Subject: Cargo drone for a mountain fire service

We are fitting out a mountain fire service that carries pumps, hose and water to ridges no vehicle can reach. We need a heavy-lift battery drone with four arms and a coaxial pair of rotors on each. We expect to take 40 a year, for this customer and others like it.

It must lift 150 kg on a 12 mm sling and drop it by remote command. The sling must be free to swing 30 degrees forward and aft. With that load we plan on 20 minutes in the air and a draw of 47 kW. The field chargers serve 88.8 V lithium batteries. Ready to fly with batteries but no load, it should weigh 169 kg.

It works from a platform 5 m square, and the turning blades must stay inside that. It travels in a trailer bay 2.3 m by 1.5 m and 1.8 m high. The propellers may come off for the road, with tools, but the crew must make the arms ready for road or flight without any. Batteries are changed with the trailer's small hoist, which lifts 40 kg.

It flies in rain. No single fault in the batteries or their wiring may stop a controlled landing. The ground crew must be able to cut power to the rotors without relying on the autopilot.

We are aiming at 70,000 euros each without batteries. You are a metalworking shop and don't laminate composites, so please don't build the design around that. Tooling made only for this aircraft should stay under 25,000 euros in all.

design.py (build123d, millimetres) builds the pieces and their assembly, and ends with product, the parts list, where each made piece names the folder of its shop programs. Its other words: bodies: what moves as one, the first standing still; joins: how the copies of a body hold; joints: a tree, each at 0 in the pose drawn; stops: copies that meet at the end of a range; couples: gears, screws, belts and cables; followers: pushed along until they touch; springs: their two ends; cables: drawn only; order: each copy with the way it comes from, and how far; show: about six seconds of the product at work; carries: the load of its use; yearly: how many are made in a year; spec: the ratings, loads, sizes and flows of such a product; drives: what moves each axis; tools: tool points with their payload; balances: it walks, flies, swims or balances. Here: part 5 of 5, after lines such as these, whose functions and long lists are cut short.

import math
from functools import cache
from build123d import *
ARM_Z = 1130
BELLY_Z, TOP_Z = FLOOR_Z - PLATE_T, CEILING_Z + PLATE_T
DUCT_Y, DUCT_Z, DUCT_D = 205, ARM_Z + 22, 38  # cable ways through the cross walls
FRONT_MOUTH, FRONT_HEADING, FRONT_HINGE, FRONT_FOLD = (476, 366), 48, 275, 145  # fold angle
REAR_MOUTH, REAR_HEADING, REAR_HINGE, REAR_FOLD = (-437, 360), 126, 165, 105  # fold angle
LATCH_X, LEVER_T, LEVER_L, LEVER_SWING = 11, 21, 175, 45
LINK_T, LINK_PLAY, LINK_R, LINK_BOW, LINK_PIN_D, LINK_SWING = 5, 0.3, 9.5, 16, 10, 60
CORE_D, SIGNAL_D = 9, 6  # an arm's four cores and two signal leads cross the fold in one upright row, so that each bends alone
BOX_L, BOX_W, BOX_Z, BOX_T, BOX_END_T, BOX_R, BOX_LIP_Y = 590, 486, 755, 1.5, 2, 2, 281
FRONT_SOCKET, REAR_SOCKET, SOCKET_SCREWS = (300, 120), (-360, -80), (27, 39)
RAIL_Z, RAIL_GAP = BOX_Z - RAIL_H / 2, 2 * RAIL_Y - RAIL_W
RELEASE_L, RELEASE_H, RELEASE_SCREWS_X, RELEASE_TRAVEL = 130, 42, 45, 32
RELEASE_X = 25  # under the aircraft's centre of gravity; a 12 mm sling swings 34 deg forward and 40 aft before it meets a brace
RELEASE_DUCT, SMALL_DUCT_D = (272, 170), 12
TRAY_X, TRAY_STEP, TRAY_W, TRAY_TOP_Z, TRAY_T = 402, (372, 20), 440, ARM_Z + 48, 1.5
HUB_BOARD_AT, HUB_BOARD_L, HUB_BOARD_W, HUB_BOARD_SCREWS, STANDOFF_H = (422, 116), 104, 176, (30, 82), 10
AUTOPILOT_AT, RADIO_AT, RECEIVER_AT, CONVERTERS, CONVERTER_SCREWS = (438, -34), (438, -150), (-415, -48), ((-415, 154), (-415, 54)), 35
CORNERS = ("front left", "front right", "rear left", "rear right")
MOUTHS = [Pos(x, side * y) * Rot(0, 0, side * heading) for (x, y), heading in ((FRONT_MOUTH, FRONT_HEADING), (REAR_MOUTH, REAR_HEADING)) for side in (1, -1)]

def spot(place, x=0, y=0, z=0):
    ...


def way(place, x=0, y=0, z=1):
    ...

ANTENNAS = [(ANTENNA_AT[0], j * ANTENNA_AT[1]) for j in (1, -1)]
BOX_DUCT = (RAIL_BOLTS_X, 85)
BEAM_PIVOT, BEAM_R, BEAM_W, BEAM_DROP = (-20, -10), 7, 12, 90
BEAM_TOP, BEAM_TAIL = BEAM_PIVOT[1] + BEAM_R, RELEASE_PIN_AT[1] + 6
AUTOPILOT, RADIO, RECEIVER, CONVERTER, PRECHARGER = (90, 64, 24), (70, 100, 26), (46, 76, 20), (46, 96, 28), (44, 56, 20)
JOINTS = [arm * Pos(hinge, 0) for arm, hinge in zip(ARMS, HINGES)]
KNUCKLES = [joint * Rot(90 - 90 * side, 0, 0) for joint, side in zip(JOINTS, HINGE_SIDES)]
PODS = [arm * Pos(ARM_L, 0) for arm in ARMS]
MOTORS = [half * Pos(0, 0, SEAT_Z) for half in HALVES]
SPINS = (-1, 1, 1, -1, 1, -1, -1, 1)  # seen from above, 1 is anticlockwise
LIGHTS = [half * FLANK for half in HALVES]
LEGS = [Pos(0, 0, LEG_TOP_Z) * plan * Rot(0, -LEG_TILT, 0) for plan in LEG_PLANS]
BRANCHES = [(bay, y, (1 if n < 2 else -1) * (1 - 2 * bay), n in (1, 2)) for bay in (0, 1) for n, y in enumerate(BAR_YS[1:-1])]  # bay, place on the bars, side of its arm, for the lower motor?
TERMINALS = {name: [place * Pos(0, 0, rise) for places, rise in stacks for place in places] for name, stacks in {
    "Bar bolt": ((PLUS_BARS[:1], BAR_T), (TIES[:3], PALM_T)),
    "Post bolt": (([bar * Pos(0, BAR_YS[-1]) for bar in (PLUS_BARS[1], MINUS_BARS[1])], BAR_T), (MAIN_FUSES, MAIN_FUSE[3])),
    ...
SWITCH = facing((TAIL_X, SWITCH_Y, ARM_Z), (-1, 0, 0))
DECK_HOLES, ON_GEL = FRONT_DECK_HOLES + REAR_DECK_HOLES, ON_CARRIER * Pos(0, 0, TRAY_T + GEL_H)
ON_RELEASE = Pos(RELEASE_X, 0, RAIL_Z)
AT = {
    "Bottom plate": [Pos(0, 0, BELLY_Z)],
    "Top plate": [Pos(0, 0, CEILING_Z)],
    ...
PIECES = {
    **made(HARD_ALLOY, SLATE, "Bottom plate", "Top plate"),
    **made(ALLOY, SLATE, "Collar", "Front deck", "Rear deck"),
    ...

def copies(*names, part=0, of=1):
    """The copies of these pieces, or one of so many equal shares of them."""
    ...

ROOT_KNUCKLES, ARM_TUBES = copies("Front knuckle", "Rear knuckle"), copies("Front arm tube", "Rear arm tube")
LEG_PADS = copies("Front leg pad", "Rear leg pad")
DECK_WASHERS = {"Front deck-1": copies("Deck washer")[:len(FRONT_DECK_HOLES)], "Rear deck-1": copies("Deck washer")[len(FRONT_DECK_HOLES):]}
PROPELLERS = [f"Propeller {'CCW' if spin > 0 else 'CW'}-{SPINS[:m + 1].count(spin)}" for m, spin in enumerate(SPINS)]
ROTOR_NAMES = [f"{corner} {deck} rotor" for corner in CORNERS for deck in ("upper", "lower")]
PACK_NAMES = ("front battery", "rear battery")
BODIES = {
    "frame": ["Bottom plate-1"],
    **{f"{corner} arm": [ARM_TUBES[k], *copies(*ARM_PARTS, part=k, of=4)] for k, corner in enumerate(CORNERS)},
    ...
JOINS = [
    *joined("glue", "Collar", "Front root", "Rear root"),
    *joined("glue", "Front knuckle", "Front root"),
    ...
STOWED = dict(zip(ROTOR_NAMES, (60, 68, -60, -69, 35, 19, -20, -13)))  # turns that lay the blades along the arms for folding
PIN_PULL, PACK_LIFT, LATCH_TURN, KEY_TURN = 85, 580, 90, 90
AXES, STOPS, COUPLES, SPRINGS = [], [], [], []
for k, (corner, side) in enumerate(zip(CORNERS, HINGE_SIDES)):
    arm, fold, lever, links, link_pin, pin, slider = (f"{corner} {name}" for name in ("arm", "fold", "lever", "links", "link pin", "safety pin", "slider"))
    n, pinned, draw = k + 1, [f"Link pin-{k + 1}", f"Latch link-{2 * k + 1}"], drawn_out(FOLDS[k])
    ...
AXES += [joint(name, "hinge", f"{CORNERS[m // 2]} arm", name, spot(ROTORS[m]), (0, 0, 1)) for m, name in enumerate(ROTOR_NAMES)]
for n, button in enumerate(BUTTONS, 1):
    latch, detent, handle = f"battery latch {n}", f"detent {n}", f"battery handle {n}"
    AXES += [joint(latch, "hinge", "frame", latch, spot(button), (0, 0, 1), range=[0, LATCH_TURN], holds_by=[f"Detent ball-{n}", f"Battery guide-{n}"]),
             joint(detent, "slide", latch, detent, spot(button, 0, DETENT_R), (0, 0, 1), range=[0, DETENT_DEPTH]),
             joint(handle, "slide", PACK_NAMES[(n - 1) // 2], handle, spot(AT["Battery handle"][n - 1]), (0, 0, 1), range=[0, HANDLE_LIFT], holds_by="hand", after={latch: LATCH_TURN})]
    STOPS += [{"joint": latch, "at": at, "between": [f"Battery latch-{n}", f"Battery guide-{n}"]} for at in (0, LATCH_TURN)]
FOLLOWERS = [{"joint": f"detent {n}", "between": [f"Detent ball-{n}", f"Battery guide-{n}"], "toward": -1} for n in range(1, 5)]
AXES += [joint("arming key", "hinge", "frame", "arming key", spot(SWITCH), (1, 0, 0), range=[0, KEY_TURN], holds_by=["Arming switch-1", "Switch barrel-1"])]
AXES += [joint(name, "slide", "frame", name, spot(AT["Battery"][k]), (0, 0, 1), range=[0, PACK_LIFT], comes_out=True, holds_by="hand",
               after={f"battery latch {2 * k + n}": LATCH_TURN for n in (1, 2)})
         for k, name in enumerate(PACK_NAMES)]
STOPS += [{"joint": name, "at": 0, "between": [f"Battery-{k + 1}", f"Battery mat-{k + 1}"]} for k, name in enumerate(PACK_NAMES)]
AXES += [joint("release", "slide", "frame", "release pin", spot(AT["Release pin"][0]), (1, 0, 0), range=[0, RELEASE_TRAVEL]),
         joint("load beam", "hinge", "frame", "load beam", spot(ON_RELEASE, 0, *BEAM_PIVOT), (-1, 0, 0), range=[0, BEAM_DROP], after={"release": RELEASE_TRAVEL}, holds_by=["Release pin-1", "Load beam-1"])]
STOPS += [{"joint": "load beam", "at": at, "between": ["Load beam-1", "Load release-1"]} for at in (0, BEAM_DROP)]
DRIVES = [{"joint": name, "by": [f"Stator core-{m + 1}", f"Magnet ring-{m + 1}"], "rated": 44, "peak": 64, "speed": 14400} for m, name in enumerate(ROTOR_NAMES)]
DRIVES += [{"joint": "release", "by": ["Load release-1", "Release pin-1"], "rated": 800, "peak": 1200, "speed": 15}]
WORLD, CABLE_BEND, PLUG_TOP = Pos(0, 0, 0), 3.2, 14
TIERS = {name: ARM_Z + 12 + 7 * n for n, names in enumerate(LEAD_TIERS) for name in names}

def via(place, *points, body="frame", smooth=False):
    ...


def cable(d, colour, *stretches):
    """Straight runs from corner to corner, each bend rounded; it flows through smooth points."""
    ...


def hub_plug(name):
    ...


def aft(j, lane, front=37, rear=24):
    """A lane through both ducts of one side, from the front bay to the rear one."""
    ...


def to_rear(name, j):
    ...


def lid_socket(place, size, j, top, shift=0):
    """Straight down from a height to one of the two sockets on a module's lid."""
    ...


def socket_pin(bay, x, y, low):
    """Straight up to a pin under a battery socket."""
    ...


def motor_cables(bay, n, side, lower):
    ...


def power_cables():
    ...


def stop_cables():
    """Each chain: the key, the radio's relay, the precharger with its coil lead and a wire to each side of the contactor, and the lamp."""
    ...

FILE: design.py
def control_cables():
    out, over, radio, receiver = stop_cables(), ARM_Z + 52, AT["Radio"][0], AT["RTK receiver"][0]
    for name, j, shift in (("autopilot A", 1, -5), ("autopilot B", -1, -5), ("autopilot C", 1, 25), ("autopilot D", -1, 25)):
        out.append(cable(SIGNAL_D, "grey", hub_plug(name), lid_socket(ON_GEL, AUTOPILOT, j, TIERS[name], shift)))
    out.append(cable(5, "grey", hub_plug("radio"), via(WORLD, (RADIO_AT[0] - 10, TRAY_STEP[1], TIERS["radio"])), lid_socket(radio, RADIO, 1, TIERS["radio"], -10)))
    out.append(cable(5, "grey", to_rear("receiver", 1), via(WORLD, (-300, 208, over), (-422, 190, over)), lid_socket(receiver, RECEIVER, 1, over, -7)))
    out.append(cable(5, "grey", hub_plug("front battery"), via(WORLD, (HUB_BOARD_AT[0] + 12, FRONT_SOCKET[1] + 16, TIERS["front battery"])), socket_pin(0, 23, 12, TIERS["front battery"])))
    out.append(cable(5, "grey", to_rear("rear battery", -1), via(WORLD, (-310, -170, ARM_Z + 33)), socket_pin(1, 23, 12, ARM_Z + 33)))
    drop = [(*RELEASE_DUCT, TIERS["release"]), (*RELEASE_DUCT, BELLY_Z - 70), (*BOX_DUCT, BOX_Z + 100), (*BOX_DUCT, RAIL_Z + 2), (RELEASE_X + RELEASE_L / 2, BOX_DUCT[1], RAIL_Z + 2)]
    out.append(cable(5, "grey", hub_plug("release"), via(WORLD, *drop)))
    stud, top = TOP_Z - 13, ARM_Z + 57
    for j, (x, y) in zip((1, -1), ANTENNAS):
        out.append(cable(3, "black", via(WORLD, (x - 2, y, stud), (x - 2, y, stud - 14), (-285, j * 270, stud - 4), (-300, j * 226, top), (-426, j * 190, top)), lid_socket(receiver, RECEIVER, j, top, -11)))
    x, y = ANTENNAS[1]
    out.append(cable(3, "black", via(WORLD, (x + 2, y, stud), (x + 2, y, stud - 20), (-275, -262, DUCT_Z - 6)), aft(-1, 6, 20, 14)[::-1], via(WORLD, (300, -245, top), (400, -228, top)),
                     lid_socket(radio, RADIO, -1, top)))
    return out


# ================================================================ Order of assembly
def put(names, direction, travel):
    return {"put": names, "from": [round(v, 4) for v in direction], "travel": travel}


def fit(name, travel, part=0, of=1, along=(0, 0, 1)):
    """Steps that bring a piece's copies in along an axis of their own; those that come the same way share a step."""
    ways = {}
    for copy in copies(name, part=part, of=of):
        ways.setdefault(tuple(round(v, 4) + 0 for v in way(AT[name][int(copy.split("-")[-1]) - 1], *along)), []).append(copy)
    return [put(names, direction, travel) for direction, names in ways.items()]


def aside(name, steps, direction, travel):
    return [{"group": name, "steps": steps}, put([f"@{name}"], direction, travel)]


BELOW, ABOVE = (0, 0, -1), (0, 0, 1)


def motor_steps(m):
    own, up, down = {"part": m, "of": 8}, way(MOTORS[m]), way(MOTORS[m], z=-1)
    bearing = lambda n: [f"Bearing {ring} ring-{2 * m + n}" for ring in ("outer", "inner")]
    rotor = [{"put": copies("Rotor bell", **own)}, *fit("Rotor shaft", 180, **own),
             *aside(f"can {m + 1}", [{"put": copies("Rotor can", **own)}, *fit("Magnet ring", 80, **own)], down, 140),
             *fit("Rotor cap", 40, **own), *fit("Cap screw", 40, **own)]
    return [{"put": copies("Stator hub", **own)}, put(bearing(1), down, 30), *fit("Bearing spacer", 130, **own), put(bearing(2), up, 30),
            put(copies("Stator core", "Stator winding", **own), up, 90), *aside(f"rotor {m + 1}", rotor, up, 140),
            *fit("Shaft retainer", 20, along=BELOW, **own), *fit("Retainer screw", 40, **own), *fit("Motor foot", 60, along=BELOW, **own),
            *fit("Motor seat", 20, along=BELOW, **own), *fit("Motor screw", 40, **own), *fit("Phase grommet", 30, along=BELOW, **own),
            *fit("Speed controller", 20, along=BELOW, **own), *fit("Controller screw", 70, **own)]


def cover_steps(m):
    own = {"part": m, "of": 8}
    lamp = [{"put": copies("Light bezel", **own)}, *fit("Blue lens", 30, along=BELOW, **own), *fit("Amber lens", 30, along=BELOW, **own)]
    return [{"put": copies("Pod cover", **own)}, *fit("Bezel nut", 50, **own), *aside(f"lamp {m + 1}", lamp, way(LIGHTS[m]), 30), *fit("Bezel screw", 20, **own),
            *fit("Light board", 50, along=BELOW, **own), *fit("Light board screw", 50, **own)]


def arm_steps(k):
    own, out = {"part": k, "of": 4}, way(PODS[k], 1, 0, 0)
    inner, outer = ({"part": 2 * k + n, "of": 8} for n in (0, 1))
    cartridge = [{"put": copies("Arm liner", **own)}, *fit("Slider rod", 40, **own), *fit("Slider spring", 230, **own), *fit("Cable slider", 50, **own), *fit("Rod bridge", 20, **own)]
    toggle = [{"put": copies("Latch lever", **own)}, *fit("Lever bush", 30, **own), *fit("Crank bush", 30, **own), *fit("Latch link", 20, along=BELOW, **inner), *fit("Latch link", 20, **outer),
              *fit("Crank pin", 30, **own)]
    steps = [{"put": copies("Arm knuckle", **own)}, *aside(f"cartridge {k + 1}", cartridge, out, 130), *fit("Hinge bush", 70, **own), *fit("Latch bush", 70, **own), put([ARM_TUBES[k]], out, 260),
             *fit("Knuckle dowel", 50, **own), *aside(f"toggle {k + 1}", toggle, way(KNUCKLES[k], 0, -1, 0), 40),
             *fit("Latch pin", 110, **own), *fit("Latch washer", 60, **own), *fit("Latch nut", 60, **own),
             *fit("Tube clamp", 240, **inner), *fit("Clamp dowel", 30, **inner), *fit("Pinch screw", 140, **inner),
             *fit("Pod inner plate", 220, **own), *fit("Clamp bolt", 70, **own), *fit("Clamp nut", 20, **own), *fit("Tube grommet", 20, **own)]
    for m in (2 * k, 2 * k + 1):
        steps += aside(f"motor {m + 1}", motor_steps(m), way(MOTORS[m]), 100)
    end = [{"put": copies("Tube clamp", **outer)}, *fit("Clamp dowel", 30, **outer), *fit("Pod end plate", 20, **own), *fit("End bolt", 40, **own), *fit("End nut", 20, **own)]
    behind, ahead = [[copy for copy, place in zip(copies("Seat screw", **own), AT["Seat screw"][8 * k:]) if Vector(way(place)).dot(Vector(out)) * sign > 0] for sign in (-1, 1)]
    steps += [put(behind, way(PODS[k], -1, 0, 0), 40), *aside(f"pod end {k + 1}", end, out, 50), put(ahead, out, 30), *fit("Pinch screw", 140, **outer)]
    for m in (2 * k, 2 * k + 1):
        steps += [*aside(f"cover {m + 1}", cover_steps(m), way(LIGHTS[m]), 60), *fit("Cover screw", 15, part=m, of=8)]
    return steps


def gear_steps():
    steps = [{"put": copies("Cross brace")}, *fit("Brace tee", 60, along=(-1, 0, 0)), put(copies("Side brace"), (1, 0, 0), 900),
             *[put([f"Leg tee-{k + 1}"], (1 - k // 2 * 2, 0, 0), 60) for k in range(4)]]
    for k, leg in enumerate(LEGS):
        own = {"part": k, "of": 4}
        parts = [{"put": copies("Leg socket", **own)}, *fit("Leg tube", 110, along=BELOW, **own), put([LEG_PADS[k]], ABOVE, 20), *fit("Socket screw", 30, **own)]
        steps += aside(f"leg {k + 1}", parts, way(leg), 480)
    return steps + [*fit("Tee bolt", 50), *fit("Tee nut", 30), *fit("Rubber foot", 40, along=BELOW)]


def box_steps():
    carrier = [{"put": copies("Load release", "Load beam", "Release pin")}, put(copies("Pod mount"), ABOVE, 60), *fit("Payload rail", 20, along=(0, 1, 0)), *fit("Rail screw", 50)]
    return [{"put": ["Battery box-1"]}, *fit("Box end", 50, along=(1, 0, 0)), *fit("Box rivet", 50), *fit("Battery mat", 330), *fit("Box grommet", 20, along=BELOW), *aside("carrier", carrier, BELOW, 20),
            *fit("Rail bolt", 80), *fit("Rail plate", 330), *fit("Rail nut", 330)]


def bolted(*names):
    """Terminal bolts, each after its disc spring."""
    owners = [name for name, places in TERMINALS.items() for _ in places]
    return [step for name in names for step in (put([copy for copy, owner in zip(copies("Disc spring"), owners) if owner == name], ABOVE, 250), *fit(name, 250))]


def bar_steps():
    return [*[put(copies(name), ABOVE, 130) for name in ("Insulator", "Bar post", "Fuse post")], *fit("Insulator screw", 30), put(copies("Contactor"), ABOVE, 130), *fit("Contactor screw", 30),
            *[put(copies(name), ABOVE, 130) for name in ("Precharger", "Bus bar", "Main fuse", "Branch fuse")], {"put": copies("Tie lug")[:1], "path": [[0, 0, 20], [10, 0, 0], [0, 0, 110]]},
            put(copies("Tie lug")[1:3], ABOVE, 130), *bolted("Bar bolt", "Post bolt", "Branch fuse screw")]


def connecting_steps():
    """The sockets' leads and the arms' cores, which have been pushed in through the roots, are bolted down through the hatches; so is a fuse changed, except the tie's."""
    under_socket = [{"put": [f"Feed lug-{bay + 1}"], "path": [[0, 0, 32], [0, 100 * bay - 50, 0], [0, 0, 200]]} for bay in (0, 1)]
    return [*under_socket, put(copies("Feed lug")[2:], ABOVE, 250), put(copies("Tie lug")[3:], ABOVE, 250), *bolted("Main fuse bolt", "Feed bolt", "Tie bolt"),
            *fit("Minus lug", 250), *bolted("Lug screw"), *fit("Plus lug", 250), *bolted("Plus lug bolt")]


def deck_steps(name):
    deck = f"{name} deck-1"
    return aside(f"{name} deck", [{"put": [deck]}, put([f"{name} gasket-1"], BELOW, 10), put(DECK_WASHERS[deck], BELOW, 10)], ABOVE, 160)


def tray_steps():
    return [{"put": ["Avionics tray-1"]}, *fit("Tray nut", 130), *fit("Tray foot", 30, along=BELOW), *fit("Standoff", 30, along=BELOW), *fit("Hub board", 100), *fit("Hub board screw", 100), *fit("Radio", 100)]


def autopilot_steps():
    """It goes in through the hatch on its carrier, and is changed the same way."""
    steps = [{"put": ["Autopilot-1"]}, *fit("Gel mount", 20, along=BELOW), *fit("Autopilot carrier", 20, along=BELOW), *fit("Gel mount screw", 30)]
    return [{"group": "autopilot", "steps": steps}, {"put": ["@autopilot"], "path": [[0, 0, 5], [-12, 0, 0], [0, 0, 200]]}, *fit("Carrier screw", 200)]


def battery_steps(k):
    own = {"part": k, "of": 2}
    return [{"put": copies("Battery", "Battery handle", "Handle grip", **own)}, put(copies("Lead sleeve", "Lead grip", **own), ABOVE, 100),
            *fit("Battery plug", 100, along=(1, 0, 0) if k == 0 else (-1, 0, 0), **own)]

def latch_steps(k):
    own = {"part": k, "of": 4}
    return aside(f"latch {k + 1}", [{"put": copies("Battery latch", **own)}, put(copies("Detent", "Detent ball", **own), BELOW, 20)], ABOVE, 50)


def knuckle_steps(k):
    return aside(f"knuckle {k + 1}", [{"put": [ROOT_KNUCKLES[k]]}, *fit("Root liner", 110, part=k, of=4)], way(JOINTS[k], 1, 0, 0), 100)


def pad_screw_steps():
    """Each comes in beside its leg, over the brace, and then up."""
    return [{"put": [copy], "path": [[0, 0, -60], [200 * v for v in way(MOUTHS[n // 4], 0, n % 2 * 2 - 1, 0)]]} for n, copy in enumerate(copies("Pad screw"))]


def top_steps():
    return [{"put": ["Top plate-1"]}, *fit("Guide nut", 10), *fit("Deck nut", 10), *fit("Battery socket nut", 10), *fit("Battery guide", 20),
            *fit("Guide screw", 170), *fit("Guide insert", 60), *fit("Battery socket", 50), *fit("Battery socket screw", 60), *fit("Antenna", 30), *fit("Antenna nut", 40)]


ORDER = [
    {"put": ["Bottom plate-1"]}, put(copies("Pack post"), ABOVE, 20), *fit("Collar", 20), *fit("Front root", 140, along=(1, 0, 0)), *fit("Rear root", 140, along=(1, 0, 0)),
    *[put(copies(name), ABOVE, 130) for name in ("Side wall", "Inner wall", "Cross wall", "Nose wall", "Tail wall")], *fit("Duct grommet", 25), *fit("Plate grommet", 130),
    put(copies("Collar screw", part=0, of=4), BELOW, 30), *fit("Wall screw", 30), put(copies("Arming switch", "Switch barrel"), way(SWITCH), 50), *fit("Switch nut", 50),
    *fit("Armed lamp", 30), *fit("Lamp nut", 30),
    {"group": "tray", "steps": tray_steps()}, {"put": ["@tray"], "path": [[-15, 0, 0], [0, 0, 130]]}, *fit("Tray screw", 30),
    *bar_steps(), *fit("Tie fuse", 130), *fit("Tie fuse screw", 30), *fit("Converter", 130), *fit("Converter screw", 30), *fit("RTK receiver", 130),
    *aside("top", top_steps(), ABOVE, 50), put(copies("Collar screw")[8:], ABOVE, 30), *fit("Root screw", 30), put(copies("Side strip"), ABOVE, 150), *fit("Strip screw", 150),
    *aside("box", box_steps(), BELOW, 30), *fit("Lip bar", 380, along=BELOW), *fit("Box screw", 380), *aside("gear", gear_steps(), BELOW, 30), *pad_screw_steps(),
    *[step for k in range(4) for step in knuckle_steps(k)], *fit("Knuckle screw", 30), *fit("Pin keeper", 30),
    *[step for k, corner in enumerate(CORNERS) for step in aside(f"{corner} arm", arm_steps(k), way(JOINTS[k], 1, 0, 0), 40)],
    *fit("Hinge pin", 130), *fit("Hinge washer", 40), *fit("Hinge nut", 40), *fit("Link pin", 100), *fit("Safety pin", 100),
    *connecting_steps(), *autopilot_steps(), *deck_steps("Front"), *deck_steps("Rear"), *fit("Deck screw", 30),
    put(PROPELLERS[::2], ABOVE, 30), put(PROPELLERS[1::2], BELOW, 30), *fit("Propeller washer", 20), *fit("Propeller screw", 70),
    *[step for k, name in enumerate(PACK_NAMES) for step in aside(name, battery_steps(k), ABOVE, PACK_LIFT + 30)],
    *[step for k in range(4) for step in latch_steps(k)], *fit("Button washer", 50), *fit("Latch screw", 60),
]

RUN_UP = {name: 720 * spin for name, spin in zip(ROTOR_NAMES, SPINS)}
PARKED = {name: 4 * RUN_UP[name] + STOWED[name] for name in ROTOR_NAMES}
SHOW = [
    {"light": True, "move": {**{name: 3 * turn for name, turn in RUN_UP.items()}, "release": RELEASE_TRAVEL}, "seconds": 2.4, "steady": True},
    {"move": {**{name: 3.5 * turn for name, turn in RUN_UP.items()}, "load beam": BEAM_DROP}, "seconds": 0.4, "steady": True},
    {"move": {**PARKED, **{f"{corner} {pin}": PIN_PULL for corner in CORNERS for pin in ("safety pin", "link pin")}}, "seconds": 1},
    {"move": {f"{corner} {name}": turn for corner in CORNERS for name, turn in (("links", LINK_SWING), ("lever", LEVER_SWING))}, "seconds": 0.5},
    {"move": {f"{corner} fold": FRONT_FOLD for corner in CORNERS[:2]}, "seconds": 1},
    {"move": {f"{corner} fold": REAR_FOLD for corner in CORNERS[2:]}, "seconds": 1},
]

product = {
    "name": "Heavy-lift coaxial X8 multirotor drone",
    "yearly": 40,
    "pieces": PIECES,
    "bodies": BODIES,
    "joins": JOINS,
    "joints": AXES,
    "stops": STOPS,
    "couples": COUPLES,
    "springs": SPRINGS,
    "followers": FOLLOWERS,
    "drives": DRIVES,
    "balances": True,
    "tools": [{"on": "Load beam-1", "at": list(spot(ON_RELEASE, z=BEAM_TOP)), "payload_kg": 150}],
    "carries": [{"on": ["Load beam-1"], "newtons": 1470}],
    # 88.8 V, 640 A in a loaded hover (740 A on low packs) and 1,360 A at the motors' peak. Each battery (two 24S 44 Ah packs in one case) > 800 A plug and socket > 95 mm2 >
    # 800 A fuse > 600 A contactor > its pair of bus bars; two 50 mm2 ties join the pairs, the plus one through a 400 A fuse. Either path alone bears the hover for five minutes, which is enough to land.
    # Fuses and contactors conduct both ways, so the packs take what the rotors give back: 7 kJ when the load drops, 130 A or 0.7C. Each precharger holds its contactor open
    # until the bus is within 3 V of its pack, so a full pack can't be switched onto a flat one.
    # Eight speed controllers, 150 A and 200 A peak, 120 A in that hover: a 200 A fuse and two 25 mm2 cores each from the bars, three 13 mm2 phases each to its motor. They infer the
    # rotor's angle (no encoder, no brake), run their own two fans, and feed one light board each from a fused 12 V outlet (0.1 A).
    # Rails A and B, 12 V 10 A each: a pack's fused 5 A outlet feeds a converter by the socket's auxiliary pins. They never meet: each has its own fuse, surge diode and reservoir
    # for one of the autopilot's inputs (0.5 A). A also feeds the radio (0.7 A) and B the RTK receiver (0.2 A), each by a fuse and with a serial line; one of them outlives any short.
    # The load release (1.7 A, PWM and its sensor's line) has a fused, short-proof 20 W converter of its own on B, so that a short in its lead pulls no rail down.
    # Each controller has a lead of its own from the hub board, with its own PWM line and a CAN line that loops out and back; it obeys whichever of the two still speaks.
    # There are two CAN lines, for the upper and the lower rotors; each is terminated at the autopilot's plug and in one pack's BMS, which reports cells, current and temperature.
    # Stop, past the autopilot: a contactor is shut only while its coil has current (0.15 A; 3.8 A for 0.13 s as it pulls in), from its own pack's rail through a 1.1 A resettable fuse,
    # one pole of the key switch and one relay of the radio. A plug that is off, a broken wire or a short leaves it open, and an empty socket is dead. Chain A (front) runs by the left
    # duct and chain B (rear) by the right one, with plugs and leads of their own, so that one damaged lead leaves the other contactor shut. Each auxiliary contact lights a lamp
    # beside the key and reports to the autopilot.
    # Small plugs belong to their cables and aren't drawn
    "cables": [run for n, (bay, _, side, lower) in enumerate(BRANCHES) for run in motor_cables(bay, n, side, lower)] + power_cables() + control_cables(),
    "order": ORDER,
    "show": SHOW,
    "spec": {"grams": 169000, "volts": 88.8, "watts": 47000, "run_hours": 0.33},
}
